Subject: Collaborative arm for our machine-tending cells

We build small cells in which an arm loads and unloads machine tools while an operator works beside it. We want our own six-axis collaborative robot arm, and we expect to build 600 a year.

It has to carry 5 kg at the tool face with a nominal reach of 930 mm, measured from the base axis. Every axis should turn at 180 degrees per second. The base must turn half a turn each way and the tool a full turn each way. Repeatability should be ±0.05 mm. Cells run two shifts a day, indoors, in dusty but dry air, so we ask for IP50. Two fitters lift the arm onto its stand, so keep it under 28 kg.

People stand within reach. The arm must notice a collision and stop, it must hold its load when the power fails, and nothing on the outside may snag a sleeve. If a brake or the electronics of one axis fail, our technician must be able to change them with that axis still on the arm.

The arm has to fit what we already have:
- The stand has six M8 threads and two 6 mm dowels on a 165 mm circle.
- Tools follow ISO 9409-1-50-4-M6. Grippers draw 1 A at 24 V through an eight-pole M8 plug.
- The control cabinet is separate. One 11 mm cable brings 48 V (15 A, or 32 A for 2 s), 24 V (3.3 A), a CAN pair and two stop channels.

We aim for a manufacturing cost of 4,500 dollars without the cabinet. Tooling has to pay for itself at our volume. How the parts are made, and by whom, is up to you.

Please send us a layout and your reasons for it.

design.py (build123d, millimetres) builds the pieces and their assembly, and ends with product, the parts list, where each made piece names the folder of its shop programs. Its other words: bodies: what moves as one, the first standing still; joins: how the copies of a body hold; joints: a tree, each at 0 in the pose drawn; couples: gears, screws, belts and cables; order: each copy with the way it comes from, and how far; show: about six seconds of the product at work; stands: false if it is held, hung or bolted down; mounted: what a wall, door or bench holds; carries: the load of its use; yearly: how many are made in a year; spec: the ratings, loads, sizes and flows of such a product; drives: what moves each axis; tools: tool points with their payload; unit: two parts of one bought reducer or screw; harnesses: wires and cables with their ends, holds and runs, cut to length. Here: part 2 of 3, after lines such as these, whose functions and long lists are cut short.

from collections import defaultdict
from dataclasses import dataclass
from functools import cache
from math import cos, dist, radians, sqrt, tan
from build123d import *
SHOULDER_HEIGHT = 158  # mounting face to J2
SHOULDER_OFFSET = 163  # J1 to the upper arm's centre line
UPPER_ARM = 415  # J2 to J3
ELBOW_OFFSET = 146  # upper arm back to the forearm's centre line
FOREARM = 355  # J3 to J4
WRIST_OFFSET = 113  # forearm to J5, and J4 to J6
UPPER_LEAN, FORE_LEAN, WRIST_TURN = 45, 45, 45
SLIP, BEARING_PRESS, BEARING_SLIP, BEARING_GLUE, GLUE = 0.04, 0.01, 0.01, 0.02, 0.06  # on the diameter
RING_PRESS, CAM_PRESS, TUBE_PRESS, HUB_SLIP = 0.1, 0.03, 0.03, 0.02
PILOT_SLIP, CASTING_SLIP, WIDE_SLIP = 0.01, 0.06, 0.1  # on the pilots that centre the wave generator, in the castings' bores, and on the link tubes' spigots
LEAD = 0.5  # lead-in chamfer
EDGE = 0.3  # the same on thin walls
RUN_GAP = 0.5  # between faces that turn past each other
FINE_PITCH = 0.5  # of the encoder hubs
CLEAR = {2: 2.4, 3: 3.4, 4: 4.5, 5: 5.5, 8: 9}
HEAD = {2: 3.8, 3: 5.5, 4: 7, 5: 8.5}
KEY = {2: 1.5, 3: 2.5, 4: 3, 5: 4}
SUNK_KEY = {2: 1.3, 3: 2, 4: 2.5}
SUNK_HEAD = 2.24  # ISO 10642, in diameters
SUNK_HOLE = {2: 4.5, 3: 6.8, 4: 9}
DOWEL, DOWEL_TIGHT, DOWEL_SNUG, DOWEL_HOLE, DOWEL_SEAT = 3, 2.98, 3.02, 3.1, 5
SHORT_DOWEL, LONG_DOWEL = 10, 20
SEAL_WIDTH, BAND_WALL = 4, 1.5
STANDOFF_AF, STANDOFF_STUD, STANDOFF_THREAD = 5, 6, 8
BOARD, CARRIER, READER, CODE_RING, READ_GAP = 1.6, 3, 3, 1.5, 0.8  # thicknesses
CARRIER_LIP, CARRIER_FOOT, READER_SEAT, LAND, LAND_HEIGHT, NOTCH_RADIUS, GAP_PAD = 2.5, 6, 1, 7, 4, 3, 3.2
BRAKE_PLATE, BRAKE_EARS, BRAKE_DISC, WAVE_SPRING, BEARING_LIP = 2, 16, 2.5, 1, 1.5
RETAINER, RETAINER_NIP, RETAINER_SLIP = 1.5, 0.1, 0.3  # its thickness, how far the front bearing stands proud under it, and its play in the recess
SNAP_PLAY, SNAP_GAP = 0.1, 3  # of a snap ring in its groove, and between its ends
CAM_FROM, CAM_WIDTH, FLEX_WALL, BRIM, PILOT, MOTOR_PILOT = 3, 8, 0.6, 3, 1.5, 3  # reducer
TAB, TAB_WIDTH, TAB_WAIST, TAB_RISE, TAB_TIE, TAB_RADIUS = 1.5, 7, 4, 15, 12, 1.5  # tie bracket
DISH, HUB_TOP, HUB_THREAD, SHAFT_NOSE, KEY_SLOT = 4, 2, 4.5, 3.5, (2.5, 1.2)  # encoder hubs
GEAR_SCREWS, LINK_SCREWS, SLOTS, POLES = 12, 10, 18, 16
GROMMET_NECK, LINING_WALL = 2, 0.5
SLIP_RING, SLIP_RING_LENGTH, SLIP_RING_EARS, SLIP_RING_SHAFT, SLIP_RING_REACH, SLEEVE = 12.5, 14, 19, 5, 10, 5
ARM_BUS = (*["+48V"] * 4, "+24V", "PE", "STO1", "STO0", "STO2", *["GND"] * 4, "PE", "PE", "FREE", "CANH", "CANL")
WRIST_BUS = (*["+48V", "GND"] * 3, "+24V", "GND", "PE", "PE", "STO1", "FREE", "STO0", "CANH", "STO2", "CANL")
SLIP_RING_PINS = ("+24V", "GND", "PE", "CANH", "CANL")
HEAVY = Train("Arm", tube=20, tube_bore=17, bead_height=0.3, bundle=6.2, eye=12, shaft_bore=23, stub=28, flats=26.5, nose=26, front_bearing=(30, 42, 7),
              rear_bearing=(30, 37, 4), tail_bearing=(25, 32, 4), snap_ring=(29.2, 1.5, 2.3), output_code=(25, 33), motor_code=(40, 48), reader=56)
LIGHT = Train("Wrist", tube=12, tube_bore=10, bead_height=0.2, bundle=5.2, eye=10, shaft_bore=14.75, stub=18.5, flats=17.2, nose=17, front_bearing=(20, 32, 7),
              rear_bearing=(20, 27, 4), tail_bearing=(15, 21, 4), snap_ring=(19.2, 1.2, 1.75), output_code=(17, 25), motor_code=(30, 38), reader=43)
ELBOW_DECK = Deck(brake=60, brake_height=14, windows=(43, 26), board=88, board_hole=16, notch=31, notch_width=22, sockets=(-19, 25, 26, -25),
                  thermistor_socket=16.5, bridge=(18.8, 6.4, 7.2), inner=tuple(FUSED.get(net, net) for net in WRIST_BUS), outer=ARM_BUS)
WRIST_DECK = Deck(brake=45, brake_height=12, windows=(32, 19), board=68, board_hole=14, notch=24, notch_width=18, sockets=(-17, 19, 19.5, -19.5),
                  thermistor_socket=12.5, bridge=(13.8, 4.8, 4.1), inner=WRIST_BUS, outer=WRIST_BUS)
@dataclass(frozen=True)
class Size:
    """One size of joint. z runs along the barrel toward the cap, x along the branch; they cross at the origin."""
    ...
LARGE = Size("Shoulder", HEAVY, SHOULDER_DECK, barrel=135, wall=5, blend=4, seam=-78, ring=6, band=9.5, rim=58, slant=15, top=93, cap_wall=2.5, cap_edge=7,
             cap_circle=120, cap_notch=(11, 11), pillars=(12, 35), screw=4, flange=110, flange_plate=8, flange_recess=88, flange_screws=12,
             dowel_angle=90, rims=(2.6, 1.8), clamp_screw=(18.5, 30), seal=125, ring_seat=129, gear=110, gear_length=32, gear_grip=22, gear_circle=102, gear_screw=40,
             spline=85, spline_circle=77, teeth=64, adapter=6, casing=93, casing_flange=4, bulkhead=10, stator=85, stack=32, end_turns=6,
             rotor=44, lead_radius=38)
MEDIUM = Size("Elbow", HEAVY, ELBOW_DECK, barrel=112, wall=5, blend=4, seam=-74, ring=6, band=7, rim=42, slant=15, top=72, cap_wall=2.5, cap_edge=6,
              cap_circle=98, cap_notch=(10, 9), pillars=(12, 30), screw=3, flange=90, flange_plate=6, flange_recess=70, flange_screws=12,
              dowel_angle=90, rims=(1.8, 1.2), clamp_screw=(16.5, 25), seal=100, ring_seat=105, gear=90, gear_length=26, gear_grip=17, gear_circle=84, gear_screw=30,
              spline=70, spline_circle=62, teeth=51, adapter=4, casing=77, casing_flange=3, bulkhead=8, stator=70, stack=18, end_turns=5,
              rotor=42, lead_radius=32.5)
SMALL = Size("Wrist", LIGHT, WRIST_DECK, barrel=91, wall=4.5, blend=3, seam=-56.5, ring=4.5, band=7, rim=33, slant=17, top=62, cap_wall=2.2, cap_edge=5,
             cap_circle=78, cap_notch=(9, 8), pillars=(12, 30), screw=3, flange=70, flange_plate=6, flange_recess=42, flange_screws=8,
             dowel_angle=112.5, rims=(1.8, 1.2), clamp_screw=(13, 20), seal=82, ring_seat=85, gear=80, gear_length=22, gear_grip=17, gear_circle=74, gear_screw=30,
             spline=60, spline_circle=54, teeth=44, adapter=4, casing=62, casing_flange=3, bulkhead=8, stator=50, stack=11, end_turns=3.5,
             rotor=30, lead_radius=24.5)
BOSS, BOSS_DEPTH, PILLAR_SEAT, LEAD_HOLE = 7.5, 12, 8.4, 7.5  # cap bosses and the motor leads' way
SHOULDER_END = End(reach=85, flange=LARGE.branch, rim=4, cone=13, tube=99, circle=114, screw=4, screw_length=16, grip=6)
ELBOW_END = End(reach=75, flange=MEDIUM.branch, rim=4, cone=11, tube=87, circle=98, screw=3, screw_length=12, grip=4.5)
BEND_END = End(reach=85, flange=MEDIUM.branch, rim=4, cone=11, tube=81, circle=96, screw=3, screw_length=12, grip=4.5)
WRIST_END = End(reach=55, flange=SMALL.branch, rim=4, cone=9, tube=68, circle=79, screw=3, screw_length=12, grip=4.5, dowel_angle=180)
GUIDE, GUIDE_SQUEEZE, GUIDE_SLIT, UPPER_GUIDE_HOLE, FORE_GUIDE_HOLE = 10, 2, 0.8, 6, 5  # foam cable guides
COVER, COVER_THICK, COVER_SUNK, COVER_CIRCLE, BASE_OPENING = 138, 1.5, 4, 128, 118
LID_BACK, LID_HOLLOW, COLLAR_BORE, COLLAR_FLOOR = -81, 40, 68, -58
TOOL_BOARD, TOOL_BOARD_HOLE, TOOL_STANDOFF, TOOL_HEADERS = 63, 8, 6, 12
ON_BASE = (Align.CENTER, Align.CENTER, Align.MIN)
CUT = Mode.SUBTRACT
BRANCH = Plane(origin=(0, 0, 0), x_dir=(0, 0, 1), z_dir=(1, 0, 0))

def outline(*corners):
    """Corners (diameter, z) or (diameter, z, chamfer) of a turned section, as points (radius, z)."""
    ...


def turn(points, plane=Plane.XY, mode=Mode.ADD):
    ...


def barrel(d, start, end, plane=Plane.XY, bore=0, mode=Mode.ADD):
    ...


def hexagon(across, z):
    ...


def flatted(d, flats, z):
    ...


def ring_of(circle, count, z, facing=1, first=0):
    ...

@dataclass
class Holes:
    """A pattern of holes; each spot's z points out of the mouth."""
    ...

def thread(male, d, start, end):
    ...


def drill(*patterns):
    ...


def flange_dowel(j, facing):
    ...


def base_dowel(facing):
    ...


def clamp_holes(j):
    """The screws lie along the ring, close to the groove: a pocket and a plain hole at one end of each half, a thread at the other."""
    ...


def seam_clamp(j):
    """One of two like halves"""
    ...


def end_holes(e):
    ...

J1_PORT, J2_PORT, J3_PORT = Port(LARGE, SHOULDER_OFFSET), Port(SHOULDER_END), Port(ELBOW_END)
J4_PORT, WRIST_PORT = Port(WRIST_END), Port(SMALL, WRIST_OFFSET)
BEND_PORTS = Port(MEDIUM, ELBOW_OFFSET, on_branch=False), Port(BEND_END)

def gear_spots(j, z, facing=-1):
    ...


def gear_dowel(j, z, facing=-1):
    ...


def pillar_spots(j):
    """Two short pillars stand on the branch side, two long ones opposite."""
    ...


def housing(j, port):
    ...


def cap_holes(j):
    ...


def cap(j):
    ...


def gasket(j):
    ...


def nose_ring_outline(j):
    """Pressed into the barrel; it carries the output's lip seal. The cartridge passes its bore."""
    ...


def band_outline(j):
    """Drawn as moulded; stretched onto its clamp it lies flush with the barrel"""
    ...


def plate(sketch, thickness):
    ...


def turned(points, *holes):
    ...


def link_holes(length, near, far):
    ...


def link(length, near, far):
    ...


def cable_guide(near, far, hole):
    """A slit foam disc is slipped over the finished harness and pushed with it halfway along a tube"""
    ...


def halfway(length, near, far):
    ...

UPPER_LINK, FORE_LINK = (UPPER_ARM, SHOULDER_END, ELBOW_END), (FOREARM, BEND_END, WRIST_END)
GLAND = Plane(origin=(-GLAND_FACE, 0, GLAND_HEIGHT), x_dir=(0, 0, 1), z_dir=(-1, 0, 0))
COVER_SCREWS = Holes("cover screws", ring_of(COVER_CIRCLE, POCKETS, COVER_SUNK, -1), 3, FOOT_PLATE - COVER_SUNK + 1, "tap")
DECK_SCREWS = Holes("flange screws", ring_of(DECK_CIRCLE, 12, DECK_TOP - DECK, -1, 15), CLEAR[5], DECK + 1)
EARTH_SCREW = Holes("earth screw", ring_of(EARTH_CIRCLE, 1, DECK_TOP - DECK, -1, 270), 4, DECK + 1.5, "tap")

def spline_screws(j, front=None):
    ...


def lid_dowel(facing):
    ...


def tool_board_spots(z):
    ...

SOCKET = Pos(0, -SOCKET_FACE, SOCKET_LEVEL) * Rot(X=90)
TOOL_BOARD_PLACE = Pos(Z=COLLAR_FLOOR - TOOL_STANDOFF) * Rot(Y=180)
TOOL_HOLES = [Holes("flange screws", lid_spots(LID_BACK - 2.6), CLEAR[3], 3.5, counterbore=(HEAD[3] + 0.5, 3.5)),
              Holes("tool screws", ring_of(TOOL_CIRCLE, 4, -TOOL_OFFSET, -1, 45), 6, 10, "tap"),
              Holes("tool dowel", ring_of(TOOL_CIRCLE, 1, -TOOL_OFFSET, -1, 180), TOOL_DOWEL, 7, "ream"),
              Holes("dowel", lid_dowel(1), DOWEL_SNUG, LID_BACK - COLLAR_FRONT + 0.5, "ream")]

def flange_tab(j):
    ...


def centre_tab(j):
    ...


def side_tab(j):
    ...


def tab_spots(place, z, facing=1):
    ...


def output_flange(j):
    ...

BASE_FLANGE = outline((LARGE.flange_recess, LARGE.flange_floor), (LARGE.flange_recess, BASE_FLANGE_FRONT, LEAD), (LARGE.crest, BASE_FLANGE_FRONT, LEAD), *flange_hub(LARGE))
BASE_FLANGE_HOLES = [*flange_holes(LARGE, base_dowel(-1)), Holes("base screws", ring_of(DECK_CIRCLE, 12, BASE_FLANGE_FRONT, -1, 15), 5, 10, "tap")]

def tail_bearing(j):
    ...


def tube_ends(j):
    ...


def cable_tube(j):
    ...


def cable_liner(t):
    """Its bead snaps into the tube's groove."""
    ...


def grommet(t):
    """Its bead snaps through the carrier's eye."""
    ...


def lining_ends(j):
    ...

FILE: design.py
def lining_size(t):
    return t.tube_bore - WIDE_SLIP


def tube_lining(j):
    with BuildPart() as part:
        barrel(lining_size(j.train), *lining_ends(j), bore=lining_size(j.train) - 2 * LINING_WALL)
    return part.part


def cartridge_spots(j, z, facing):
    """Three small screws hold motor and reducer together on the bench."""
    return ring_of(j.gear_circle, 3, z, facing)


def cartridge_holes(j, z, depth):
    return [Holes("reducer screws", gear_spots(j, z), CLEAR[j.screw], depth + 0.5), Holes("dowel", gear_dowel(j, z), DOWEL_HOLE, depth + 0.5),
            Holes("cartridge screws", cartridge_spots(j, z, -1), CLEAR[2], depth + 0.5)]


def retainer_spots(t, z):
    return ring_of(t.retainer_circle, 3, z)


def adapter_holes(j):
    long_screws, pin, short_screws = cartridge_holes(j, j.gear_back, j.adapter)
    return [long_screws, Holes(pin.name, pin.spots, DOWEL_TIGHT, pin.depth, "ream"), short_screws,
            Holes("retainer screws", retainer_spots(j.train, j.front_shoulder - RETAINER_NIP), 2, 4, "tap", drilled=4.6, flat_pilot=True)]


def adapter_outline(j):
    """Between reducer and motor: it centres both, and holds the front bearing and the grease seal."""
    t, step, rim = j.train, j.gear_back - PILOT, j.casing_front + MOTOR_PILOT
    hub, seat, pilot = t.front_bearing[1] + 5, t.front_bearing[1] + BEARING_SLIP, j.motor_pilot - PILOT_SLIP
    recess, floor = t.retainer + RETAINER_SLIP, j.front_shoulder - RETAINER_NIP
    return outline((t.journal + 3, j.shaft_seal - 1), (hub, j.shaft_seal - 1, LEAD), (hub, step), (j.spline - 2 - PILOT_SLIP, step, EDGE),
                   (j.spline - 2 - PILOT_SLIP, j.gear_back), (j.gear, j.gear_back, EDGE), (j.gear, j.casing_front, EDGE), (pilot, j.casing_front),
                   (pilot, rim, EDGE), (j.stator - 1, rim), (j.stator - 1, j.adapter_back), (recess, j.adapter_back, EDGE), (recess, floor), (seat, floor, LEAD),
                   (seat, j.front_bearing), (t.shaft_seal, j.front_bearing, EDGE), (t.shaft_seal, j.shaft_seal), (t.journal + 3, j.shaft_seal))


# The wave generator thrusts toward the motor when it drives, and away from it when it brakes. The front bearing takes both: its outer ring
# is clamped between the adapter's shoulder and a retainer, whose screws take 0.2 Nm, and its inner ring lies between the shaft's collar and a snap ring.
def retainer_holes(t):
    return Holes("screws", retainer_spots(t, RETAINER), CLEAR[2], RETAINER + 0.5, countersink=SUNK_HOLE[2])


def retainer_sketch(t):
    with BuildSketch() as sketch:
        Circle(t.retainer / 2)
        Circle(t.shaft_seal / 2, mode=CUT)
        with Locations(*retainer_spots(t, 0)):
            Circle(CLEAR[2] / 2, mode=CUT)
    return sketch.sketch


def bearing_retainer(t):
    with BuildPart() as part:
        extrude(retainer_sketch(t), RETAINER)
        drill(retainer_holes(t))
    return part.part


def casing_outline(j):
    seat, lip, land, floor = j.train.rear_bearing[1] + BEARING_SLIP, j.brake - BEARING_LIP, j.seat + j.bulkhead, j.casing_front + MOTOR_PILOT + 0.3
    return outline((j.motor_pilot, j.casing_front, EDGE), (j.gear, j.casing_front, EDGE), (j.gear, j.seat, EDGE), (j.casing - CASTING_SLIP, j.seat),
                   (j.casing - CASTING_SLIP, land), (j.casing_tail - SLIP, land + 2), (j.casing_tail - SLIP, j.brake, LEAD), (seat - 3, j.brake, EDGE), (seat - 3, lip),
                   (seat, lip), (seat, j.rear_bearing, EDGE), (j.stator - 2, j.rear_bearing), (j.stator - 2, j.stack_back), (j.stator + GLUE, j.stack_back),
                   (j.stator + GLUE, floor, LEAD), (j.motor_pilot, floor))


def brake_spots(j, z):
    return ring_of(j.tail_circle, 2, z)


def leg_spots(j, z):
    return ring_of(j.tail_circle, 2, z, 1, 30) + ring_of(j.tail_circle, 2, z, 1, -30)


def leg_dowel(j, facing):
    return ring_of(j.tail_circle, 1, j.brake, facing, 45)


def casing_holes(j):
    return [*cartridge_holes(j, j.casing_front, j.casing_flange)[:2],
            Holes("cartridge screws", cartridge_spots(j, j.seat, 1), CLEAR[2], j.casing_flange + 0.5, countersink=SUNK_HOLE[2]),
            Holes("brake and carrier", brake_spots(j, j.brake) + leg_spots(j, j.brake), 3, 7.5, "tap"),
            Holes("carrier dowel", leg_dowel(j, 1), DOWEL_TIGHT, DOWEL_SEAT, "ream", drilled=DOWEL_SEAT + 0.5),
            Holes("motor leads", ring_of(2 * j.lead_radius, 1, j.brake, 1, 90), LEAD_HOLE, j.brake - j.rear_bearing + 2, "flat")]


def shaft_end(j):
    return tail_bearing(j) - RUN_GAP


def shaft_steps(j):
    """Diameter, from, to: cam seat, front journal, collar, rotor seat, rear journal, brake seat."""
    t, cam = j.train, j.gear_front + CAM_FROM
    sizes = (t.stub + CAM_PRESS, t.journal + BEARING_PRESS, t.journal + 4, t.rotor_bore - GLUE, t.journal + BEARING_PRESS, t.stub - SLIP)
    levels = (cam, cam + CAM_WIDTH, j.front_shoulder, j.stack_front, j.rear_bearing, j.brake + 1, shaft_end(j) - SHAFT_NOSE)
    return list(zip(sizes, levels, levels[1:]))


def shaft_relief(j):
    return j.train.nose - 1.3 * FINE_PITCH, shaft_end(j) - SHAFT_NOSE, shaft_end(j) - SHAFT_NOSE + 0.9


def snap_groove(j):
    return j.train.snap_ring[0], j.snap_ring, j.front_bearing + SNAP_PLAY


def shaft_thread(j):
    return thread(True, j.train.nose, (0, 0, shaft_end(j)), (0, 0, shaft_relief(j)[2]))


def shaft_outline(j, stock=0):
    t, steps = j.train, shaft_steps(j)
    corners = [(t.shaft_bore, steps[0][1])]
    for k, (d, start, end) in enumerate(steps):
        d += stock * (k != 2)
        corners += [(d, start, EDGE + stock / 2) if k < 2 else (d, start), (d, end, EDGE + stock / 2) if k > 2 else (d, end)]
    return outline(*corners, (t.nose, steps[-1][2]), (t.nose, shaft_end(j), EDGE), (t.shaft_bore, shaft_end(j)))


def key_slots(d, top):
    """Four slots in an end, for a tube key."""
    width, depth = KEY_SLOT
    with Locations(Pos(Z=top - depth), Pos(Z=top - depth) * Rot(Z=90)):
        Box(d, width, depth, align=ON_BASE, mode=CUT)


def motor_shaft(j):
    steps = shaft_steps(j)
    with BuildPart() as part:
        turn(shaft_outline(j))
        for root, start, end in (snap_groove(j), shaft_relief(j)):
            barrel(j.train.rotor_bore, start, end, bore=root, mode=CUT)
        for d, start, end in (steps[0], steps[-1]):
            with Locations((0, 0, start)), PolarLocations(j.train.flats / 2 + 2, 2, 90):
                Box(4, d, end - start, align=ON_BASE, mode=CUT)
        key_slots(j.train.stub, shaft_end(j))
    return part.part


# The output hub unscrews with a tube key, and brings the tail bearing out with it. That bares the slots in the motor shaft's end: a second key
# holds the shaft by them, through the bearing's seat, while the motor hub is screwed on or off, which frees the brake.
# The hubs' z counts from the code rings' face.
def motor_hub_thread(t):
    floor = -DISH - t.tail_bearing[2] - RUN_GAP
    return thread(False, t.nose, (0, 0, floor - SHAFT_NOSE), (0, 0, floor))


def tail_ring(t):
    """This O-ring seals the tail bearing's outer ring and keeps it from creeping, but lets it float along the axis."""
    return t.tail_bearing[1], 1


def tail_groove(t):
    (bore, cord), middle = tail_ring(t), -DISH - t.tail_bearing[2] / 2
    return bore + 1.6 * cord, middle - 0.65 * cord, middle + 0.65 * cord


def motor_hub_outline(t, flank=0):
    """It centres on the shaft's brake seat, and is screwed against its shoulder."""
    (_, seat, width), (spigot, rim), dish = t.tail_bearing, t.motor_code, t.output_code[1] + 2
    floor = -DISH - width - RUN_GAP
    shoulder = floor - SHAFT_NOSE
    return outline((t.stub, shoulder - PILOT, EDGE), (t.hub, shoulder - PILOT, EDGE), (t.hub, -6), (rim, -6, EDGE), (rim, -CODE_RING), (spigot - GLUE, -CODE_RING),
                   (spigot - GLUE, -0.2, EDGE), (dish, -0.2), (dish, -DISH), (seat + BEARING_SLIP, -DISH, EDGE), (seat + BEARING_SLIP, floor),
                   (t.nose - flank, floor), (t.nose - flank, shoulder), (t.stub, shoulder))


def output_hub_thread(t):
    return thread(False, t.tube, (0, 0, HUB_TOP), (0, 0, HUB_TOP - HUB_THREAD - FINE_PITCH))


def output_hub_outline(t, flank=0):
    """It centres on the cable tube, and is screwed against its shoulder; the tail bearing's inner ring is bonded on its skirt."""
    (skirt, _, width), (spigot, rim), neck, pilot = t.tail_bearing, t.output_code, t.tube + 2.6, HUB_TOP - HUB_THREAD
    return outline((t.tube, -DISH - width, EDGE), (skirt - BEARING_GLUE, -DISH - width, EDGE), (skirt - BEARING_GLUE, -DISH), (skirt + 2, -DISH), (skirt + 2, 1 - DISH),
                   (rim, 1 - DISH), (rim, -CODE_RING), (spigot - GLUE, -CODE_RING), (spigot - GLUE, -0.2, EDGE), (neck, -0.2), (neck, HUB_TOP, EDGE),
                   (t.tube - flank, HUB_TOP), (t.tube - flank, pilot), *[(t.tube, pilot - flank / 2)] * bool(flank))


def encoder_hub(points, groove=None):
    with BuildPart() as part:
        turn(points)
        if groove:
            barrel(*groove, mode=CUT)
        key_slots(2 * max(r for r, _ in points), max(z for _, z in points))
    return part.part


# ---------------------------------------------------------------- carrier and drive board
def reader_spots(t, z):
    return ring_of(t.reader - 6, 2, z, 1, 155)


def board_spots(j, z):
    return ring_of(j.board_circle, 4, z, 1, 45)


def slip_ring_spots(z):
    return ring_of(SLIP_RING_EARS, 2, z)


def notches(j):
    """Angle, distance of the floor from the axis, and width: for the motor's leads, the brake's and encoder's, and the side bracket."""
    return [(90, j.deck.notch, j.deck.notch_width), (270, j.deck.notch, j.deck.notch_width), (0, j.tab - TAB - TAB_RADIUS - 0.5, TAB_WIDTH + 2 * NOTCH_RADIUS)]


def notch_sketch(j, z):
    with BuildSketch(Plane.XY.offset(z)) as sketch:
        for angle, floor, width in notches(j):
            with PolarLocations(floor, 1, angle):
                RectangleRounded(30, width, NOTCH_RADIUS, align=(Align.MIN, Align.CENTER))
    return sketch.sketch


def land_gap(j):
    return round(j.board_circle * cos(radians(45)) - LAND)


def carrier_outline(j):
    t, lip, roof, skirt, rim = j.train, j.brake - CARRIER_LIP, j.carrier - READER_SEAT, j.deck.brake + 1, j.board_circle - LAND
    catch = j.carrier + GROMMET_NECK - 0.1
    return outline((j.casing_tail, lip, EDGE), (j.carrier_rim, lip, EDGE), (j.carrier_rim, j.board, EDGE), (rim, j.board), (rim, j.carrier_top),
                   (t.eye + 1, j.carrier_top), (t.eye + 1, catch), (t.eye, catch), (t.eye, j.carrier), (t.reader + SLIP, j.carrier),
                   (t.reader + SLIP, roof, EDGE), (skirt, roof), (skirt, j.brake, LEAD), (j.casing_tail, j.brake))


def carrier_holes(j):
    foot, centre = j.brake + CARRIER_FOOT, tab_spots(centre_tab(j), 0) + slip_ring_spots(j.carrier_top) * (j is SMALL)
    return [Holes("leg screws", leg_spots(j, foot), CLEAR[3], CARRIER_FOOT + 0.5, counterbore=(HEAD[3] + 0.5, j.board - foot)),
            Holes("board screws", board_spots(j, j.board), 3, 7.5, "tap"),
            Holes("reader screws", reader_spots(j.train, j.carrier_top), CLEAR[2], CARRIER + 0.5, countersink=SUNK_HOLE[2]),
            Holes("tie brackets", centre + tab_spots(side_tab(j), TAB + READER_SEAT + CARRIER), 2, CARRIER + READER_SEAT + 1, "tap"),
            Holes("dowel", leg_dowel(j, -1), DOWEL_SNUG, SHORT_DOWEL - DOWEL_SEAT + 0.5, "ream")]


def carrier(j):
    """A four-legged cup that centres on the motor casing. It seats the encoder's reader, and leads the board's heat into the casing."""
    with BuildPart() as part:
        turn(carrier_outline(j))
        for (across_x, across_y), start, end in ((j.deck.windows, j.brake - CARRIER_LIP, j.carrier - READER_SEAT), ([land_gap(j)] * 2, j.carrier_top, j.board)):
            with Locations((0, 0, start)):
                Box(across_x, j.barrel, end - start, align=ON_BASE, mode=CUT)
                Box(j.barrel, across_y, end - start, align=ON_BASE, mode=CUT)
        extrude(notch_sketch(j, j.code), j.board - j.code, mode=CUT)
        drill(*carrier_holes(j))
    return part.part


def board_sketch(j):
    with BuildSketch() as sketch:
        Circle(j.deck.board / 2)
        split(bisect_by=Plane.YZ.offset(notches(j)[2][1]), keep=Keep.BOTTOM)
        add(notch_sketch(j, 0), mode=CUT)
        Circle(j.deck.board_hole / 2, mode=CUT)
        with Locations(*board_spots(j, 0)):
            Circle(1.6, mode=CUT)
    return sketch.sketch


def gap_pad(deck):
    """Soft, and squeezed between the row of transistors and the carrier."""
    _, pitch, length = deck.bridge
    with BuildPart() as part:
        Box(round(6 * pitch), round(length), GAP_PAD, align=ON_BASE)
    return part.part


# ---------------------------------------------------------------- bought units
# Teeth, rollers and the cam's oval are left out, and the wave washer is a flat ring of its fitted height
def rear_ring(j):
    return j.spline + 2, 1.5


def front_ring(j):
    return j.teeth + 2, 1


def ring_groove(bore, cord, start, way):
    low, high = sorted((start, start + way * 0.8 * cord))
    barrel(bore + 2.4 * cord, low, high, bore=bore - 0.4 * cord, mode=CUT)


def raceway(j):
    return j.gear_back - (j.gear_grip + BRIM) / 2


def flexspline(j):
    outer, web = j.teeth - 0.1, j.gear_back - PILOT - 0.3
    inner, front, brim = outer - 2 * FLEX_WALL, j.gear_front + CAM_FROM, j.gear_back - BRIM
    points = outline((inner, front), (outer, front), (outer, web - FLEX_WALL), (j.spline - 2, web - FLEX_WALL), (j.spline - 2, brim), (j.gear, brim),
                     (j.gear, j.gear_back), (j.spline - 2, j.gear_back), (j.spline - 2, web), (inner, web))
    with BuildPart() as part:
        turn(points)
        ring_groove(*rear_ring(j), j.gear_back, -1)
        drill(*cartridge_holes(j, brim, BRIM))
    return part.part


def roller_ring(j):
    front, back, middle, bore = j.gear_back - j.gear_grip, j.gear_back - BRIM, raceway(j), j.spline + 0.1
    points = outline((bore, front), (j.gear, front, EDGE), (j.gear, back), (bore, back), (bore, middle + 3), (bore + 6, middle), (bore, middle - 3))
    return turned(points, *cartridge_holes(j, front, j.gear_grip)[:2], ring_threads(j))


def ring_threads(j):
    return Holes("cartridge screws", cartridge_spots(j, j.gear_back - BRIM, 1), 2, 7.5, "tap")


def spline_threads(j):
    return Holes("flange screws", ring_of(j.spline_circle, j.flange_screws, j.gear_front, -1), j.screw, 2 * j.screw + 1, "tap")


def circular_spline(j):
    back, mesh, middle = j.gear_back - BRIM - 0.5, j.gear_front + CAM_FROM + CAM_WIDTH + 1, raceway(j)
    with BuildPart() as part:
        turn(outline((j.teeth, j.gear_front), (j.spline, j.gear_front, EDGE), (j.spline, middle - 3), (j.spline + 6, middle), (j.spline, middle + 3),
                     (j.spline, back), (j.teeth + 3, back), (j.teeth + 3, mesh), (j.teeth, mesh)))
        ring_groove(*front_ring(j), j.gear_front, 1)
        drill(spline_threads(j))
    return part.part


def wave_generator(j):
    front, d = j.gear_front + CAM_FROM, j.teeth - 2 * FLEX_WALL - 0.2
    with BuildPart() as part:
        barrel(d, front, front + CAM_WIDTH)
        barrel(d - 3, front, front + 1, bore=d - 10, mode=CUT)
        extrude(flatted(j.train.stub, j.train.flats + SLIP, front), CAM_WIDTH, mode=CUT)
    return part.part


def stator(j):
    with BuildPart() as part:
        barrel(j.stator - 4, j.stack_front - j.end_turns, j.stack_back + j.end_turns, bore=j.rotor + 4)
        with Locations((0, 0, j.stack_front)), PolarLocations(j.stator / 2, SLOTS):
            Box(j.stator - j.rotor, 1, 4 * j.stack, mode=CUT)
        barrel(j.stator, j.stack_front, j.stack_back, bore=j.rotor + 1)
    return part.part


def rotor(j):
    with BuildPart() as part:
        barrel(j.rotor, j.stack_front, j.stack_back, bore=j.train.rotor_bore)
        with Locations((0, 0, j.stack_front)), PolarLocations(j.rotor / 2, POLES):
            Box(4, 0.8, j.stack, align=ON_BASE, mode=CUT)
    return part.part


def brake_body(j):
    t, d, height = j.train, j.deck.brake, j.deck.brake_height
    spigot, armature = t.rear_bearing[1] - 3.05, BRAKE_PLATE + BRAKE_DISC + 0.2
    with BuildPart() as part:
        extrude(flatted(j.tail_circle + 7, BRAKE_EARS, 0), BRAKE_PLATE)
        barrel(d - 1, 0, BRAKE_PLATE, mode=CUT)
        turn(outline((t.stub + 3, -1), (spigot, -1, EDGE), (spigot, 0), (d, 0), (d, height, LEAD), (t.hub + 2 * RUN_GAP, height), (t.hub + 2 * RUN_GAP, armature),
                     (d - 5, armature), (d - 5, BRAKE_PLATE), (t.stub + 3, BRAKE_PLATE)))
        drill(Holes("screws", brake_spots(j, BRAKE_PLATE), CLEAR[3], BRAKE_PLATE + 1))
    return part.part


def brake_disc(j):
    with BuildPart() as part:
        barrel(j.deck.brake - 7, 0, BRAKE_DISC)
        extrude(flatted(j.train.stub, j.train.flats + SLIP, 0), BRAKE_DISC, mode=CUT)
    return part.part


def slip_ring_drum(play):
    shaft, drum = SLIP_RING_SHAFT + 2 * play, SLIP_RING_SHAFT + 2 + 2 * play
    return outline((0, -SLIP_RING_REACH), (shaft, -SLIP_RING_REACH, LEAD), (shaft, 2 - play), (drum, 2 - play),
                   (drum, SLIP_RING_LENGTH - 2 + play), (0, SLIP_RING_LENGTH - 2 + play))


def make_slip_ring_body():
    with BuildPart() as part:
        with BuildSketch():
            SlotCenterToCenter(SLIP_RING_EARS, 5.5)
        extrude(amount=TAB)
        turn(outline((0, -CARRIER), (LIGHT.eye - WIDE_SLIP, -CARRIER, EDGE), (LIGHT.eye - WIDE_SLIP, 0), (SLIP_RING, 0), (SLIP_RING, SLIP_RING_LENGTH, LEAD), (0, SLIP_RING_LENGTH)))
        turn(slip_ring_drum(0.1), mode=CUT)
        drill(Holes("screws", slip_ring_spots(TAB), CLEAR[2], TAB + 1))
    return part.part


def make_slip_ring_rotor():
    return turned(slip_ring_drum(0))


def make_slip_ring_sleeve():
    """A soft coupling, squeezed between the slip ring's shaft and the cable tube."""
    return washer(SLIP_RING_SHAFT - 0.5, LIGHT.tube_bore + 0.2, SLEEVE)


def reader_threads(t):
    return Holes("carrier screws", reader_spots(t, READER), 2, READER, "tap")


def washer(bore, d, width, *holes):
    return turned(outline((bore, 0), (d, 0), (d, width), (bore, width)), *holes)


def bearing_ring(size, outer):
    """One ring of a ball bearing; the ball track is a ridge on the inner ring"""
    bore, d, width = size
    track, face = bore + 0.4 * (d - bore) + 0.1 * outer, d if outer else bore
    return turned(outline((face, 0, 0.2), (track, 0), (track, 0.3 * width), (track + 0.4 * width, width / 2), (track, 0.7 * width), (track, width), (face, width, 0.2)))


def snap_ring(t):
    bore, thickness, width = t.snap_ring
    with BuildPart() as part:
        with BuildSketch():
            Circle(bore / 2 + width)
            Circle(bore / 2, mode=CUT)
            Rectangle(SNAP_GAP, bore, align=(Align.CENTER, Align.MIN), mode=CUT)
        extrude(amount=thickness)
    return part.part


def lip_seal(shaft, d):
    return turned(outline((shaft + 1.5, 0), (d + 0.1, 0), (d + 0.1, SEAL_WIDTH), (d - 3, SEAL_WIDTH), (d - 3, 1.2), (shaft + 3, 1.2), (shaft + 2, 3.4), (shaft - 0.3, 3)))


def o_ring(bore, cord):
    with BuildPart() as part:
        Torus((bore + cord) / 2, cord / 2)
    return part.part


def standoff(length, stud):
    with BuildPart() as part:
        extrude(hexagon(STANDOFF_AF, 0), length)
        barrel(3, -stud, 0)
        barrel(3, max(1, length - STANDOFF_THREAD), length, mode=CUT)
    return part.part


def cap_screw(d, length):
    with BuildPart() as part:
        turn(outline((0, -length), (d, -length, 0.12 * d), (d, 0), (HEAD[d], 0), (HEAD[d], d, 0.1 * d), (0, d)))
        extrude(hexagon(KEY[d], d), -0.55 * d, mode=CUT)
    return part.part


def sunk_screw(d, length):
    with BuildPart() as part:
        turn(outline((0, -length), (d, -length, 0.1 * d), (d, (1 - SUNK_HEAD) * d / 2), (SUNK_HEAD * d, 0), (0, 0)))
        extrude(hexagon(SUNK_KEY[d], 0), -0.44 * d, mode=CUT)
    return part.part


def dowel(length):
    return turned(outline((0, 0), (DOWEL, 0, EDGE), (DOWEL, length, EDGE), (0, length)))


def make_cover_screw():
    with BuildPart() as part:
        turn(outline((0, -6), (3, -6, 0.35), (3, 0), (5.7, 0), (5.7, 0.25), (5.2, 0.65), (2.5, 1.65), (0, 1.65)))
        extrude(hexagon(2, 1.65), -1, mode=CUT)
    return part.part


# ---------------------------------------------------------------- the pieces of each size
def make_j1_housing():
    return housing(LARGE, J1_PORT)


def make_j2_housing():
    return housing(LARGE, J2_PORT)


def make_j3_housing():
    return housing(MEDIUM, J3_PORT)


def make_j4_housing():
    return housing(SMALL, J4_PORT)


def make_wrist_housing():
    return housing(SMALL, WRIST_PORT)


def make_upper_arm():
    return link(*UPPER_LINK)


def make_forearm():
    return link(*FORE_LINK)


def make_base_output_flange():
    return turned(BASE_FLANGE, *BASE_FLANGE_HOLES)


def make_shoulder_cap():
    return cap(LARGE)


def make_shoulder_cap_gasket():
    return gasket(LARGE)


def make_shoulder_seam_band():
    return turned(band_outline(LARGE))


def make_shoulder_seam_clamp():
    return seam_clamp(LARGE)


def make_shoulder_nose_ring():
    return turned(nose_ring_outline(LARGE))


def make_shoulder_output_flange():
    return output_flange(LARGE)


def make_shoulder_adapter_plate():
    return turned(adapter_outline(LARGE), *adapter_holes(LARGE))


def make_shoulder_motor_casing():
    return turned(casing_outline(LARGE), *casing_holes(LARGE))


def make_shoulder_motor_shaft():
    return motor_shaft(LARGE)


def make_shoulder_cable_tube():
    return cable_tube(LARGE)


def make_shoulder_tube_lining():
    return tube_lining(LARGE)

def make_shoulder_board_carrier():
    return carrier(LARGE)


def make_shoulder_drive_board():
    return plate(board_sketch(LARGE), BOARD)


def make_shoulder_brake():
    return brake_body(LARGE)


def make_shoulder_brake_disc():
    return brake_disc(LARGE)


def make_shoulder_flexspline():
    return flexspline(LARGE)


def make_shoulder_crossed_roller_ring():
    return roller_ring(LARGE)


def make_shoulder_circular_spline():
    return circular_spline(LARGE)


def make_shoulder_wave_generator():
    return wave_generator(LARGE)


def make_shoulder_stator():
    return stator(LARGE)


def make_shoulder_rotor():
    return rotor(LARGE)


def make_shoulder_output_seal():
    return lip_seal(LARGE.flange, LARGE.seal)


def make_shoulder_front_o_ring():
    return o_ring(*front_ring(LARGE))


def make_shoulder_rear_o_ring():
    return o_ring(*rear_ring(LARGE))


def make_elbow_cap():
    return cap(MEDIUM)


def make_elbow_cap_gasket():
    return gasket(MEDIUM)


def make_elbow_seam_band():
    return turned(band_outline(MEDIUM))


def make_elbow_seam_clamp():
    return seam_clamp(MEDIUM)


def make_elbow_nose_ring():
    return turned(nose_ring_outline(MEDIUM))


def make_elbow_output_flange():
    return output_flange(MEDIUM)


def make_elbow_adapter_plate():
    return turned(adapter_outline(MEDIUM), *adapter_holes(MEDIUM))


def make_elbow_motor_casing():
    return turned(casing_outline(MEDIUM), *casing_holes(MEDIUM))


def make_elbow_motor_shaft():
    return motor_shaft(MEDIUM)


def make_elbow_cable_tube():
    return cable_tube(MEDIUM)


def make_elbow_tube_lining():
    return tube_lining(MEDIUM)


def make_elbow_board_carrier():
    return carrier(MEDIUM)


def make_elbow_drive_board():
    return plate(board_sketch(MEDIUM), BOARD)


def make_elbow_brake():
    return brake_body(MEDIUM)


def make_elbow_brake_disc():
    return brake_disc(MEDIUM)


def make_elbow_flexspline():
    return flexspline(MEDIUM)


def make_elbow_crossed_roller_ring():
    return roller_ring(MEDIUM)


def make_elbow_circular_spline():
    return circular_spline(MEDIUM)


def make_elbow_wave_generator():
    return wave_generator(MEDIUM)


def make_elbow_stator():
    return stator(MEDIUM)


def make_elbow_rotor():
    return rotor(MEDIUM)


def make_elbow_output_seal():
    return lip_seal(MEDIUM.flange, MEDIUM.seal)


def make_elbow_front_o_ring():
    return o_ring(*front_ring(MEDIUM))


def make_elbow_rear_o_ring():
    return o_ring(*rear_ring(MEDIUM))


def make_wrist_cap():
    return cap(SMALL)


def make_wrist_cap_gasket():
    return gasket(SMALL)


def make_wrist_seam_band():
    return turned(band_outline(SMALL))


def make_wrist_seam_clamp():
    return seam_clamp(SMALL)


def make_wrist_nose_ring():
    return turned(nose_ring_outline(SMALL))


def make_wrist_output_flange():
    return output_flange(SMALL)


def make_wrist_adapter_plate():
    return turned(adapter_outline(SMALL), *adapter_holes(SMALL))


def make_wrist_motor_casing():
    return turned(casing_outline(SMALL), *casing_holes(SMALL))


def make_wrist_motor_shaft():
    return motor_shaft(SMALL)


def make_wrist_cable_tube():
    return cable_tube(SMALL)


def make_wrist_tube_lining():
    return tube_lining(SMALL)


def make_wrist_board_carrier():
    return carrier(SMALL)


def make_wrist_drive_board():
    return plate(board_sketch(SMALL), BOARD)


def make_wrist_brake():
    return brake_body(SMALL)


def make_wrist_brake_disc():
    return brake_disc(SMALL)


def make_wrist_flexspline():
    return flexspline(SMALL)


def make_wrist_crossed_roller_ring():
    return roller_ring(SMALL)


def make_wrist_circular_spline():
    return circular_spline(SMALL)


def make_wrist_wave_generator():
    return wave_generator(SMALL)


def make_wrist_stator():
    return stator(SMALL)


def make_wrist_rotor():
    return rotor(SMALL)


def make_wrist_output_seal():
    return lip_seal(SMALL.flange, SMALL.seal)


def make_wrist_front_o_ring():
    return o_ring(*front_ring(SMALL))


def make_wrist_rear_o_ring():
    return o_ring(*rear_ring(SMALL))


def make_arm_motor_hub():
    return encoder_hub(motor_hub_outline(HEAVY), tail_groove(HEAVY))


def make_arm_output_hub():
    return encoder_hub(output_hub_outline(HEAVY))


def make_arm_cable_liner():
    return cable_liner(HEAVY)


def make_arm_grommet():
    return grommet(HEAVY)


def make_arm_gap_pad():
    return gap_pad(ELBOW_DECK)


def make_arm_encoder_reader():
    return washer(HEAVY.reader_bore, HEAVY.reader, READER, reader_threads(HEAVY))


def make_arm_motor_code_ring():
    return washer(*HEAVY.motor_code, CODE_RING)


def make_arm_output_code_ring():
    return washer(*HEAVY.output_code, CODE_RING)


def make_arm_front_bearing_inner():
    return bearing_ring(HEAVY.front_bearing, outer=False)


def make_arm_front_bearing_outer():
    return bearing_ring(HEAVY.front_bearing, outer=True)


def make_arm_bearing_retainer():
    return bearing_retainer(HEAVY)


def make_arm_snap_ring():
    return snap_ring(HEAVY)


def make_arm_rear_bearing_inner():
    return bearing_ring(HEAVY.rear_bearing, outer=False)


def make_arm_rear_bearing_outer():
    return bearing_ring(HEAVY.rear_bearing, outer=True)


def make_arm_tail_bearing_inner():
    return bearing_ring(HEAVY.tail_bearing, outer=False)


def make_arm_tail_bearing_outer():
    return bearing_ring(HEAVY.tail_bearing, outer=True)


def make_arm_tail_o_ring():
    return o_ring(*tail_ring(HEAVY))


def make_arm_wave_washer():
    return washer(HEAVY.rear_bearing[1] - 3.6, HEAVY.rear_bearing[1] - 0.2, WAVE_SPRING)


def make_arm_shaft_seal():
    return lip_seal(HEAVY.journal, HEAVY.shaft_seal)


def make_wrist_motor_hub():
    return encoder_hub(motor_hub_outline(LIGHT), tail_groove(LIGHT))


def make_wrist_output_hub():
    return encoder_hub(output_hub_outline(LIGHT))


def make_wrist_cable_liner():
    return cable_liner(LIGHT)


def make_wrist_grommet():
    return grommet(LIGHT)


def make_wrist_gap_pad():
    return gap_pad(WRIST_DECK)


def make_wrist_encoder_reader():
    return washer(LIGHT.reader_bore, LIGHT.reader, READER, reader_threads(LIGHT))


def make_wrist_motor_code_ring():
    return washer(*LIGHT.motor_code, CODE_RING)


def make_wrist_output_code_ring():
    return washer(*LIGHT.output_code, CODE_RING)


def make_wrist_front_bearing_inner():
    return bearing_ring(LIGHT.front_bearing, outer=False)


def make_wrist_front_bearing_outer():
    return bearing_ring(LIGHT.front_bearing, outer=True)


def make_wrist_bearing_retainer():
    return bearing_retainer(LIGHT)


def make_wrist_snap_ring():
    return snap_ring(LIGHT)


def make_wrist_rear_bearing_inner():
    return bearing_ring(LIGHT.rear_bearing, outer=False)


def make_wrist_rear_bearing_outer():
    return bearing_ring(LIGHT.rear_bearing, outer=True)


def make_wrist_tail_bearing_inner():
    return bearing_ring(LIGHT.tail_bearing, outer=False)


def make_wrist_tail_bearing_outer():
    return bearing_ring(LIGHT.tail_bearing, outer=True)


def make_wrist_tail_o_ring():
    return o_ring(*tail_ring(LIGHT))


def make_wrist_wave_washer():
    return washer(LIGHT.rear_bearing[1] - 3.6, LIGHT.rear_bearing[1] - 0.2, WAVE_SPRING)


def make_wrist_shaft_seal():
    return lip_seal(LIGHT.journal, LIGHT.shaft_seal)


def make_cap_pillar_12():
    return standoff(12, STANDOFF_STUD)


def make_cap_pillar_30():
    return standoff(30, STANDOFF_STUD)


def make_cap_pillar_35():
    return standoff(35, STANDOFF_STUD)


def make_tool_board_standoff():
    return standoff(TOOL_STANDOFF, STANDOFF_STUD)


def make_tool_seal():
    return lip_seal(SMALL.flange, SMALL.ring_seat)


def make_flange_dowel():
    return dowel(SHORT_DOWEL)


def make_cartridge_dowel():
    return dowel(LONG_DOWEL)


def make_cartridge_screw():
    return sunk_screw(2, 16)


def make_reader_screw():
    return sunk_screw(2, 5)


def make_retainer_screw():
    return sunk_screw(2, 5)


def make_screw_m2x4():
    return cap_screw(2, 4)


def make_screw_m2x5():
    return cap_screw(2, 5)


def make_screw_m3x5():
    return cap_screw(3, 5)


def make_screw_m3x8():
    return cap_screw(3, 8)


def make_screw_m3x12():
    return cap_screw(3, 12)


def make_screw_m3x30():
    return cap_screw(3, 30)


def make_screw_m4x16():
    return cap_screw(4, 16)


def make_screw_m4x40():
    return cap_screw(4, 40)


def make_screw_m5x16():
    return cap_screw(5, 16)


def make_earth_screw():
    return cap_screw(4, 8)


def make_shoulder_seam_screw():
    return cap_screw(LARGE.screw, LARGE.clamp_screw[1])


def make_elbow_seam_screw():
    return cap_screw(MEDIUM.screw, MEDIUM.clamp_screw[1])


def make_wrist_seam_screw():
    return cap_screw(SMALL.screw, SMALL.clamp_screw[1])


def make_tube_screw_m3():
    return sunk_screw(3, ELBOW_END.screw_length)


def make_tube_screw_m4():
    return sunk_screw(4, SHOULDER_END.screw_length)


def make_upper_arm_cable_guide():
    return cable_guide(SHOULDER_END, ELBOW_END, UPPER_GUIDE_HOLE)


def make_forearm_cable_guide():
    return cable_guide(BEND_END, WRIST_END, FORE_GUIDE_HOLE)


# ---------------------------------------------------------------- where the joints stand
def frame(origin, z, x):
    return Plane(origin=origin, z_dir=z, x_dir=x).location


RIGHT, UP = Vector(1, 0, 0), Vector(0, 0, 1)
UPPER_WAY, FORE_WAY, TOOL_WAY = UP.rotate(Axis.X, -UPPER_LEAN), UP.rotate(Axis.X, FORE_LEAN), RIGHT.rotate(Axis.Z, -WRIST_TURN)
J1 = frame(UP * SHOULDER_HEIGHT, UP, RIGHT)
J2 = frame(J1.position + RIGHT * SHOULDER_OFFSET, RIGHT, UPPER_WAY)
J3 = frame(J2.position + UPPER_WAY * UPPER_ARM, RIGHT, -UPPER_WAY)
BEND = frame(J3.position - RIGHT * ELBOW_OFFSET, RIGHT, FORE_WAY)
J4 = frame(BEND.position + FORE_WAY * FOREARM, -RIGHT, -FORE_WAY)
J5 = frame(J4.position + RIGHT * WRIST_OFFSET, -UP, -RIGHT)
J6 = frame(J5.position + UP * WRIST_OFFSET, -TOOL_WAY, -UP)
UPPER_TUBE, FORE_TUBE = frame(J2.position, UPPER_WAY, RIGHT), frame(BEND.position, FORE_WAY, RIGHT)


# ---------------------------------------------------------------- copies, joins and the order of assembly
# Screws, standoffs and encoder hubs are set with removable threadlocker; round seats are bonded with retaining compound.
PLACES, BODIES, JOINS, ORDER = defaultdict(list), defaultdict(list), [], []
LINKS = ("base", "shoulder", "upper arm", "forearm", "wrist 1", "wrist 2", "tool")
CABLE_GLAND = GLAND.location


def fit(name, body, *places):
    """Enters copies of a piece, and gives their names."""
    first = len(PLACES[name]) + 1
    PLACES[name] += places
    copies = [f"{name}-{first + k}" for k in range(len(places))]
    BODIES[body] += copies
    return copies


def join(how, copies, other):
    JOINS.extend([copy, other[0], how] for copy in copies)


def point(at, x, y, z):
    return [round(v, 2) for v in (at * Pos(x, y, z)).position]


def way(at, x, y, z):
    return [round(v, 6) for v in (at * Pos(x, y, z)).position - at.position]


def put(copies, at, side, travel=180):
    return {"put": copies, "from": way(at, 0, 0, side), "travel": travel}


def group(name, first, *steps):
    ORDER.append({"group": name, "steps": [{"put": first}, *steps]})
    return ["@" + name]


def screw_flange(name, body, at, holes):
    """Steps for the screws of a link tube, which come in from the side."""
    steps = []
    for spot in holes.spots:
        lift, out = Vector(way(at * spot, 0, 0, 26)), Vector(way(at * spot, 60, 0, 0))
        steps.append({"put": fit(name, body, at * spot), "path": [lift, out]})
    return steps


def screw_in(name, body, at, spots, travel=45):
    """Steps for a ring of screws: one for all if they are parallel."""
    places = [at * spot for spot in spots]
    copies = fit(name, body, *places)
    if way(places[0], 0, 0, 1) == way(places[-1], 0, 0, 1):
        return [put(copies, places[0], 1, travel)]
    return [put([copy], place, 1, 15) for copy, place in zip(copies, places)]


@dataclass
class Drive:
    """One joint: its housing stands at `at` on the link `holder`, its output at `out` on the link `driven`."""

    name: str
    size: Size
    housing: str
    flange: str
    at: Location
    out: Location
    holder: str
    driven: str
    axis: Vector
    limits: tuple
    posed: float
    torque: tuple  # rated: three quarters of motor times ratio, within the reducer's limit on average load; peak: its limit in starts and stops


DRIVES = [
    Drive("J1", LARGE, "J1 housing", "Base output flange", J1, J1, "shoulder", "base", UP, (-180, 180), 0, (140, 204)),
    Drive("J2", LARGE, "J2 housing", "Shoulder output flange", J2, J1 * J1_PORT.plane.location, "upper arm", "shoulder", RIGHT, (-90, 90), -UPPER_LEAN, (140, 204)),
    Drive("J3", MEDIUM, "J3 housing", "Elbow output flange", J3, BEND * BEND_PORTS[0].plane.location, "upper arm", "forearm", -RIGHT, (-70, 240), 0, (64, 107)),
    Drive("J4", SMALL, "J4 housing", "Wrist output flange", J4, J5 * WRIST_PORT.plane.location, "forearm", "wrist 1", RIGHT, (-180, 180), -FORE_LEAN, (22, 54)),
    Drive("J5", SMALL, "Wrist housing", "Wrist output flange", J5, J6 * WRIST_PORT.plane.location, "wrist 1", "wrist 2", UP, (-180, 180), -WRIST_TURN, (22, 54)),
    Drive("J6", SMALL, "Wrist housing", "Tool collar", J6, J6, "wrist 2", "tool", TOOL_WAY, (-360, 360), 0, (22, 54)),
]
FITTED = defaultdict(dict)


def fit_bracket(d, key, body, place, screw, facing=1):
    """Steps for a tie bracket, whose screws come from above its foot or from under it."""
    bracket = fit("Tie bracket", body, place)
    FITTED[d.name][key] = bracket[0], place
    return [put(bracket, place, facing, 45), *screw_in(screw, body, place, tab_spots(Pos(), TAB * (facing > 0), facing))]


def build_joint(d):
    """Enters all pieces of one joint, which is built on the bench as a group."""
    j, t, at, spinning, last = d.size, d.size.train, d.at, f"{d.name} rotor", d.driven == "tool"
    fixed = lambda name, z=0: fit(name, d.holder, at * Pos(Z=z))
    fast = lambda name, z=0: fit(name, spinning, at * Pos(Z=z))
    slow = lambda name, z=0: fit(name, d.driven, d.out * Pos(Z=z))
    front, back = lambda copies: put(copies, at, -1), lambda copies: put(copies, at, 1)

    shaft, magnets = fast(f"{j.name} motor shaft"), fast(f"{j.name} rotor")
    front_inner, front_outer = fast(f"{t.name} front bearing inner", j.front_bearing), fixed(f"{t.name} front bearing outer", j.front_bearing)
    rear_inner, rear_outer = fast(f"{t.name} rear bearing inner", j.rear_bearing), fixed(f"{t.name} rear bearing outer", j.rear_bearing)
    retainer, clip = fixed(f"{t.name} bearing retainer", j.front_shoulder), fast(f"{t.name} snap ring", j.snap_ring)
    join("glue", magnets, shaft)
    join("press", front_inner + rear_inner, shaft)
    join("snap", clip, shaft)  # over a thin sleeve, which guards the seal's track

    adapter, grease_seal = fixed(f"{j.name} adapter plate"), fit(f"{t.name} shaft seal", d.holder, at * Pos(Z=j.shaft_seal + SEAL_WIDTH) * Rot(X=180))
    casing, windings, spring = fixed(f"{j.name} motor casing"), fixed(f"{j.name} stator"), fixed(f"{t.name} wave washer", j.spring)
    peg = fit("Cartridge dowel", d.holder, at * gear_dowel(j, j.seat + DOWEL_SEAT)[0])
    tail_peg = fit("Flange dowel", d.holder, at * leg_dowel(j, 1)[0] * Pos(Z=-DOWEL_SEAT))
    join("press", grease_seal + peg, adapter)
    join("press", tail_peg, casing)
    join("glue", windings, casing)
    shield = group(f"{d.name} adapter", adapter, back(grease_seal + peg))
    spindle = group(f"{d.name} spindle", shaft, front(front_inner + front_outer), front(clip), front(shield), back(retainer),
                    *screw_in("Retainer screw", d.holder, at, retainer_spots(t, j.adapter_back), 80), back(magnets), back(rear_inner + rear_outer))
    hat, race, spline = fixed(f"{j.name} flexspline"), fixed(f"{j.name} crossed roller ring"), slow(f"{j.name} circular spline")
    cam, rear_seal = fast(f"{j.name} wave generator"), fixed(f"{j.name} rear O-ring", j.gear_back - 0.4 * rear_ring(j)[1])
    join("press", cam, shaft)
    # The wave generator is pressed onto the shaft first, then eased into the greased flexspline; the unit stands as one step
    cartridge = group(f"{d.name} cartridge", casing, back(tail_peg), front(windings), front(spring), front(spindle), front(rear_seal),
                      front(hat + race + spline + cam), *screw_in("Cartridge screw", d.holder, at, cartridge_spots(j, j.seat, 1), 80))

    shell, lip = fixed(d.housing), fixed("Tool seal" if last else f"{j.name} output seal", j.nose)
    if last:  # this seal is pressed straight into the barrel, flush with its end
        join("press", lip, shell)
        nose = lip
    else:
        ring = fixed(f"{j.name} nose ring")
        join("press", lip, ring)
        join("press", ring, shell)
        nose = group(f"{d.name} nose", ring, front(lip))

    flange, tube, front_seal = slow(d.flange), slow(f"{j.name} cable tube"), slow(f"{j.name} front O-ring", j.gear_front + 0.4 * front_ring(j)[1])
    liner = fit(f"{t.name} cable liner", d.driven, d.out * Pos(Z=tube_ends(j)[0]) * Rot(X=180))
    pin = fit("Flange dowel", d.driven, d.out * (lid_dowel(1) if last else base_dowel(1) if d.driven == "base" else flange_dowel(j, 1))[0] * Pos(Z=DOWEL_SEAT - SHORT_DOWEL))
    join("press", tube + pin, flange)
    join("snap", liner, tube)
    tie = [] if last else fit_bracket(d, "flange tie", d.driven, d.out * flange_tab(j), "Screw M2x5")
    output = group(f"{d.name} output", flange, back(tube), front(liner + pin), *tie)

    motor_hub, motor_code = fast(f"{t.name} motor hub", j.code), fast(f"{t.name} motor code ring", j.code - CODE_RING)
    output_hub, output_code = slow(f"{t.name} output hub", j.code), slow(f"{t.name} output code ring", j.code - CODE_RING)
    tail_inner, tail_outer = slow(f"{t.name} tail bearing inner", tail_bearing(j)), fast(f"{t.name} tail bearing outer", tail_bearing(j))
    tail_seal = fast(f"{t.name} tail O-ring", tail_bearing(j) + t.tail_bearing[2] / 2)
    join("glue", motor_code, motor_hub)
    join("glue", tail_inner + output_code, output_hub)
    fast_code = group(f"{d.name} motor code", motor_hub, back(tail_seal), back(motor_code))
    slow_code = group(f"{d.name} output code", output_hub, front(tail_inner + tail_outer), back(output_code))

    deck, reader = fixed(f"{j.name} board carrier"), fixed(f"{t.name} encoder reader", j.carrier - READER)
    pad = fit(f"{t.name} gap pad", d.holder, at * Pos(0, j.deck.bridge[0], j.carrier_top))
    join("glue", pad, deck)  # by its tacky face
    reading = group(f"{d.name} carrier", deck, front(reader), *screw_in("Reader screw", d.holder, at, reader_spots(t, j.carrier_top)),
                    *fit_bracket(d, "side tie", d.holder, at * side_tab(j), "Screw M2x5", -1), back(pad))
    if last:
        sleeve, brushes, drum = slow("Slip ring sleeve", tube_ends(j)[1] - SLEEVE), fixed("Slip ring body", j.carrier_top), slow("Slip ring rotor", j.carrier_top)
        join("press", drum + tube, sleeve)
        centre = [back(sleeve), back(slow_code), back(reading), back(brushes + drum), *screw_in("Screw M2x4", d.holder, at, slip_ring_spots(j.carrier_top + TAB))]
    else:
        eye = fixed(f"{t.name} grommet", j.carrier)
        join("snap", eye, deck)
        on_bench(f"{d.name} carrier")["steps"].append(front(eye))
        centre = [back(slow_code), back(slow(f"{j.name} tube lining")), back(reading), *fit_bracket(d, "centre tie", d.holder, at * centre_tab(j), "Screw M2x4")]

    brake, disc, board = fixed(f"{j.name} brake", j.brake), fast(f"{j.name} brake disc", j.brake + BRAKE_PLATE + 0.1), fixed(f"{j.name} drive board", j.board)
    FITTED[d.name].update(housing=shell[0], stator=windings[0], rotor=magnets[0], cam=cam[0], spline=spline[0], hat=hat[0],
                          flange=flange[0], board=board[0], brake=brake[0], reader=reader[0])
    return group(
        d.name, shell, front(cartridge),
        *screw_in(f"Screw M{j.screw}x{j.gear_screw}", d.holder, at, gear_spots(j, j.gear_back - j.gear_grip), 80),
        front(nose), front(front_seal), front(output),
        *screw_in(f"Screw M{j.screw}x{j.flange_plate + 2 * j.screw}", d.driven, d.out, spline_screws(j).spots),
        back(brake + disc), *screw_in("Screw M3x8", d.holder, at, brake_spots(j, j.brake + BRAKE_PLATE), 80),
        back(fast_code), *centre, *screw_in("Screw M3x12", d.holder, at, leg_spots(j, j.brake + CARRIER_FOOT), 80),
        back(board), *screw_in("Screw M3x8", d.holder, at, board_spots(j, j.board + BOARD)),
        *screw_in(f"Cap pillar {j.pillars[0]}", d.holder, at, pillar_spots(j)[:2]),
        *screw_in(f"Cap pillar {j.pillars[1]}", d.holder, at, pillar_spots(j)[2:]))


def close_tool_end():
    board = fit("Tool board", "tool", J6 * TOOL_BOARD_PLACE)
    return [*screw_in("Tool board standoff", "tool", J6, tool_board_spots(COLLAR_FLOOR)), put(board, J6, -1),
            *screw_in("Screw M3x5", "tool", J6, tool_board_spots(COLLAR_FLOOR - TOOL_STANDOFF - BOARD)), *screw_in("Tool socket", "tool", J6, [SOCKET], 15),
            put(fit("Tool flange", "tool", J6), J6, -1), *screw_in("Screw M3x12", "tool", J6, TOOL_HOLES[0].spots)]


def close_seam(d, casting):
    j, sides = d.size, [d.out, d.out * Rot(Z=180)]
    halves = fit(f"{j.name} seam clamp", d.driven, *sides)
    join("clamp", halves, [casting])
    join("clamp", halves, [FITTED[d.name]["flange"]])
    steps = [{"put": [half], "from": way(side, 0, 1, 0), "travel": 80} for half, side in zip(halves, sides)]
    for side in sides:
        steps += screw_in(f"{j.name} seam screw", d.driven, side, clamp_holes(j)[1].spots, 60)
    # The band waits on the link while the clamp goes on, and is then stretched over it
    return [*steps, {"put": fit(f"{j.name} seam band", d.driven, d.out * Pos(Z=j.band_start)), "in_place": "opened"}]


def close_cap(d):
    j = d.size
    seal = fit(f"{j.name} cap gasket", d.holder, d.at * j.rim_plane.location)
    join("glue", seal, [FITTED[d.name]["housing"]])  # self-adhesive on the side of the milled rim
    return [put(seal, d.at, 1, 70), put(fit(f"{j.name} cap", d.holder, d.at), d.at, 1, 70), *screw_in("Screw M3x8", d.holder, d.at, cap_holes(j).spots, 20)]


def pin_branch(casting, body, at, e):
    place = at * BRANCH.location * end_holes(e)[1].spots[0] * Pos(Z=-DOWEL_SEAT)
    pin = fit("Flange dowel", body, place)
    join("press", pin, [casting])
    return put(pin, place, 1, 15)


def line_tube(name, body, at, sizes):
    tube, guide = fit(name, body, at), fit(f"{name} cable guide", body, at * Pos(Z=halfway(*sizes) - GUIDE / 2))
    join("glue", guide, tube)  # with contact adhesive
    return group(f"{body} tube", tube, put(guide, at, -1))


def on_bench(name):
    return next(step for step in ORDER if step["group"] == name)


def build_arm():
    foot, hood = fit("Base", "base", Pos()), fit("Gland hood", "base", CABLE_GLAND)
    join("press", hood, ["Gland-1"])
    j1, j2, j3, j4, j5, j6 = map(build_joint, DRIVES)
    upper, fore = link_holes(*UPPER_LINK), link_holes(*FORE_LINK)
    upper_tube, fore_tube = line_tube("Upper arm", "upper arm", UPPER_TUBE, UPPER_LINK), line_tube("Forearm", "forearm", FORE_TUBE, FORE_LINK)
    for d, e in zip(DRIVES[1:], (SHOULDER_END, ELBOW_END, WRIST_END)):
        on_bench(d.name)["steps"].append(pin_branch(f"{d.housing}-1", d.holder, d.at, e))
    on_bench("J6")["steps"] += close_tool_end()
    shoulder = group("shoulder joints", j1, put(j2, J2, 1), *close_seam(DRIVES[1], "J1 housing-1"))
    ORDER.extend([
        {"put": foot}, put(fit("Gland", "base", CABLE_GLAND) + fit("Gland seal", "base", CABLE_GLAND), CABLE_GLAND, 1, 30),
        put(shoulder, J1, 1), *screw_in("Screw M5x16", "base", Pos(), DECK_SCREWS.spots, 80), *screw_in("Earth screw", "base", Pos(Z=-1), EARTH_SCREW.spots, 80),
        put(upper_tube, UPPER_TUBE, 1), *screw_flange("Tube screw M4", "upper arm", UPPER_TUBE, upper[0]),
        put(j3, UPPER_TUBE, 1), *screw_flange("Tube screw M3", "upper arm", UPPER_TUBE, upper[1]),
        put(fit("Elbow bend", "forearm", BEND), J3, -1), *close_seam(DRIVES[2], "Elbow bend-1"), pin_branch("Elbow bend-1", "forearm", BEND, BEND_END),
        put(fore_tube, FORE_TUBE, 1), *screw_flange("Tube screw M3", "forearm", FORE_TUBE, fore[0]),
        put(j4, FORE_TUBE, 1), *screw_flange("Tube screw M3", "forearm", FORE_TUBE, fore[1]),
        put(j5, J4, -1), *close_seam(DRIVES[3], "Wrist housing-1"),
        put(j6, J5, -1), *close_seam(DRIVES[4], "Wrist housing-2"),
        *[step for d in DRIVES for step in close_cap(d)],
        put(fit("Base cover", "base", Pos(Z=COVER_SUNK - COVER_THICK)), Pos(), -1, 20), *screw_in("Cover screw", "base", Pos(Z=-COVER_THICK), COVER_SCREWS.spots, 20),
        put(hood, CABLE_GLAND, 1, 60)])


build_arm()

# ---------------------------------------------------------------- wiring
# Rails, all from the cabinet, pass from drive board to drive board:
# - 48 V for the bridges alone: 15 A without end and 32 A for 2 s, behind a slow 16 A fuse. A braking resistor takes what the motors feed back.
# - 24 V, which stays on in a stop, for controllers, encoders, brakes and the tool's 1 A: 3.3 A, fused at 4 A.
#   The elbow's board fuses both again for the wrist, at 8 A and 2.5 A.
# - Earth, on three wires and a plane in each board; a CAN pair, which ends on the tool board.
# - Two stop channels and their return. In an emergency stop the motors brake first; then either channel blocks the gates and closes the brakes.
# - FREE, from the cabinet's keyed hold-to-run button: it lifts the brake of one chosen joint, with no power on the motors.
# Each board feeds its motor from socket J3 and its brake from J4, and reads both code rings on J5 and the thermistor on J6.
# Each phase has two wires and two contacts, which bear the peaks of 20 A (shoulder), 12.5 A (elbow) and 5.9 A (wrist).
# Each joint leaves the bench tested, with a pigtail that is tied at both ends of its cable tube and plugs into its neighbour. J6 has a slip ring.
COLOURS = {"+48V": "red", "GND": "black", "PE": "green-yellow", "+24V": "orange", "CANH": "white", "CANL": "blue",
           "STO1": "grey", "STO2": "violet", "STO0": "brown", "FREE": "yellow", "U": "brown", "V": "black", "W": "grey", "COIL": "red", "BRAKE": "blue",
           "HEAT": "white", "+3V3": "red", "SCK": "yellow", "MISO": "green", "CS1": "white", "CS2": "blue",
           "RS485A": "white", "RS485B": "brown", "IN2": "green", "IN1": "yellow", "VTOOL": "grey", "OUT2": "pink", "OUT1": "blue"}
CAN = ("CANH", "CANL")
POWER_GAUGE = {ARM_BUS: 20, WRIST_BUS: 22, SLIP_RING_PINS: 24}
# Amps on 48 V and on 24 V that flow into each joint's board, and into the tool board
FEED = {"J1": (15, 3.3), "J2": (15, 2.8), "J3": (14.7, 2.3), "J4": (7.2, 1.9), "J5": (4.8, 1.6), "J6": (2.4, 1.3), "tool": (0, 1.1)}
# Wire gauge and amps of each phase wire
PHASE_WIRES = {LARGE: (18, 7), MEDIUM: (20, 3.8), SMALL: (24, 1.2)}
# Free lengths
MOTOR_LEADS = {LARGE: (34, 44, 45), MEDIUM: (34, 44, 45), SMALL: (33, 36, 39)}  # trunk, phases, thermistor
BRAKE_LEADS, ENCODER_LEADS = 55, {LARGE: 52, MEDIUM: 45, SMALL: 45}
INNER_LOOP, OUTER_LOOP = {LARGE: 39, MEDIUM: 33, SMALL: 31}, {LARGE: 43, MEDIUM: 42, SMALL: 35}  # from a socket to its tie
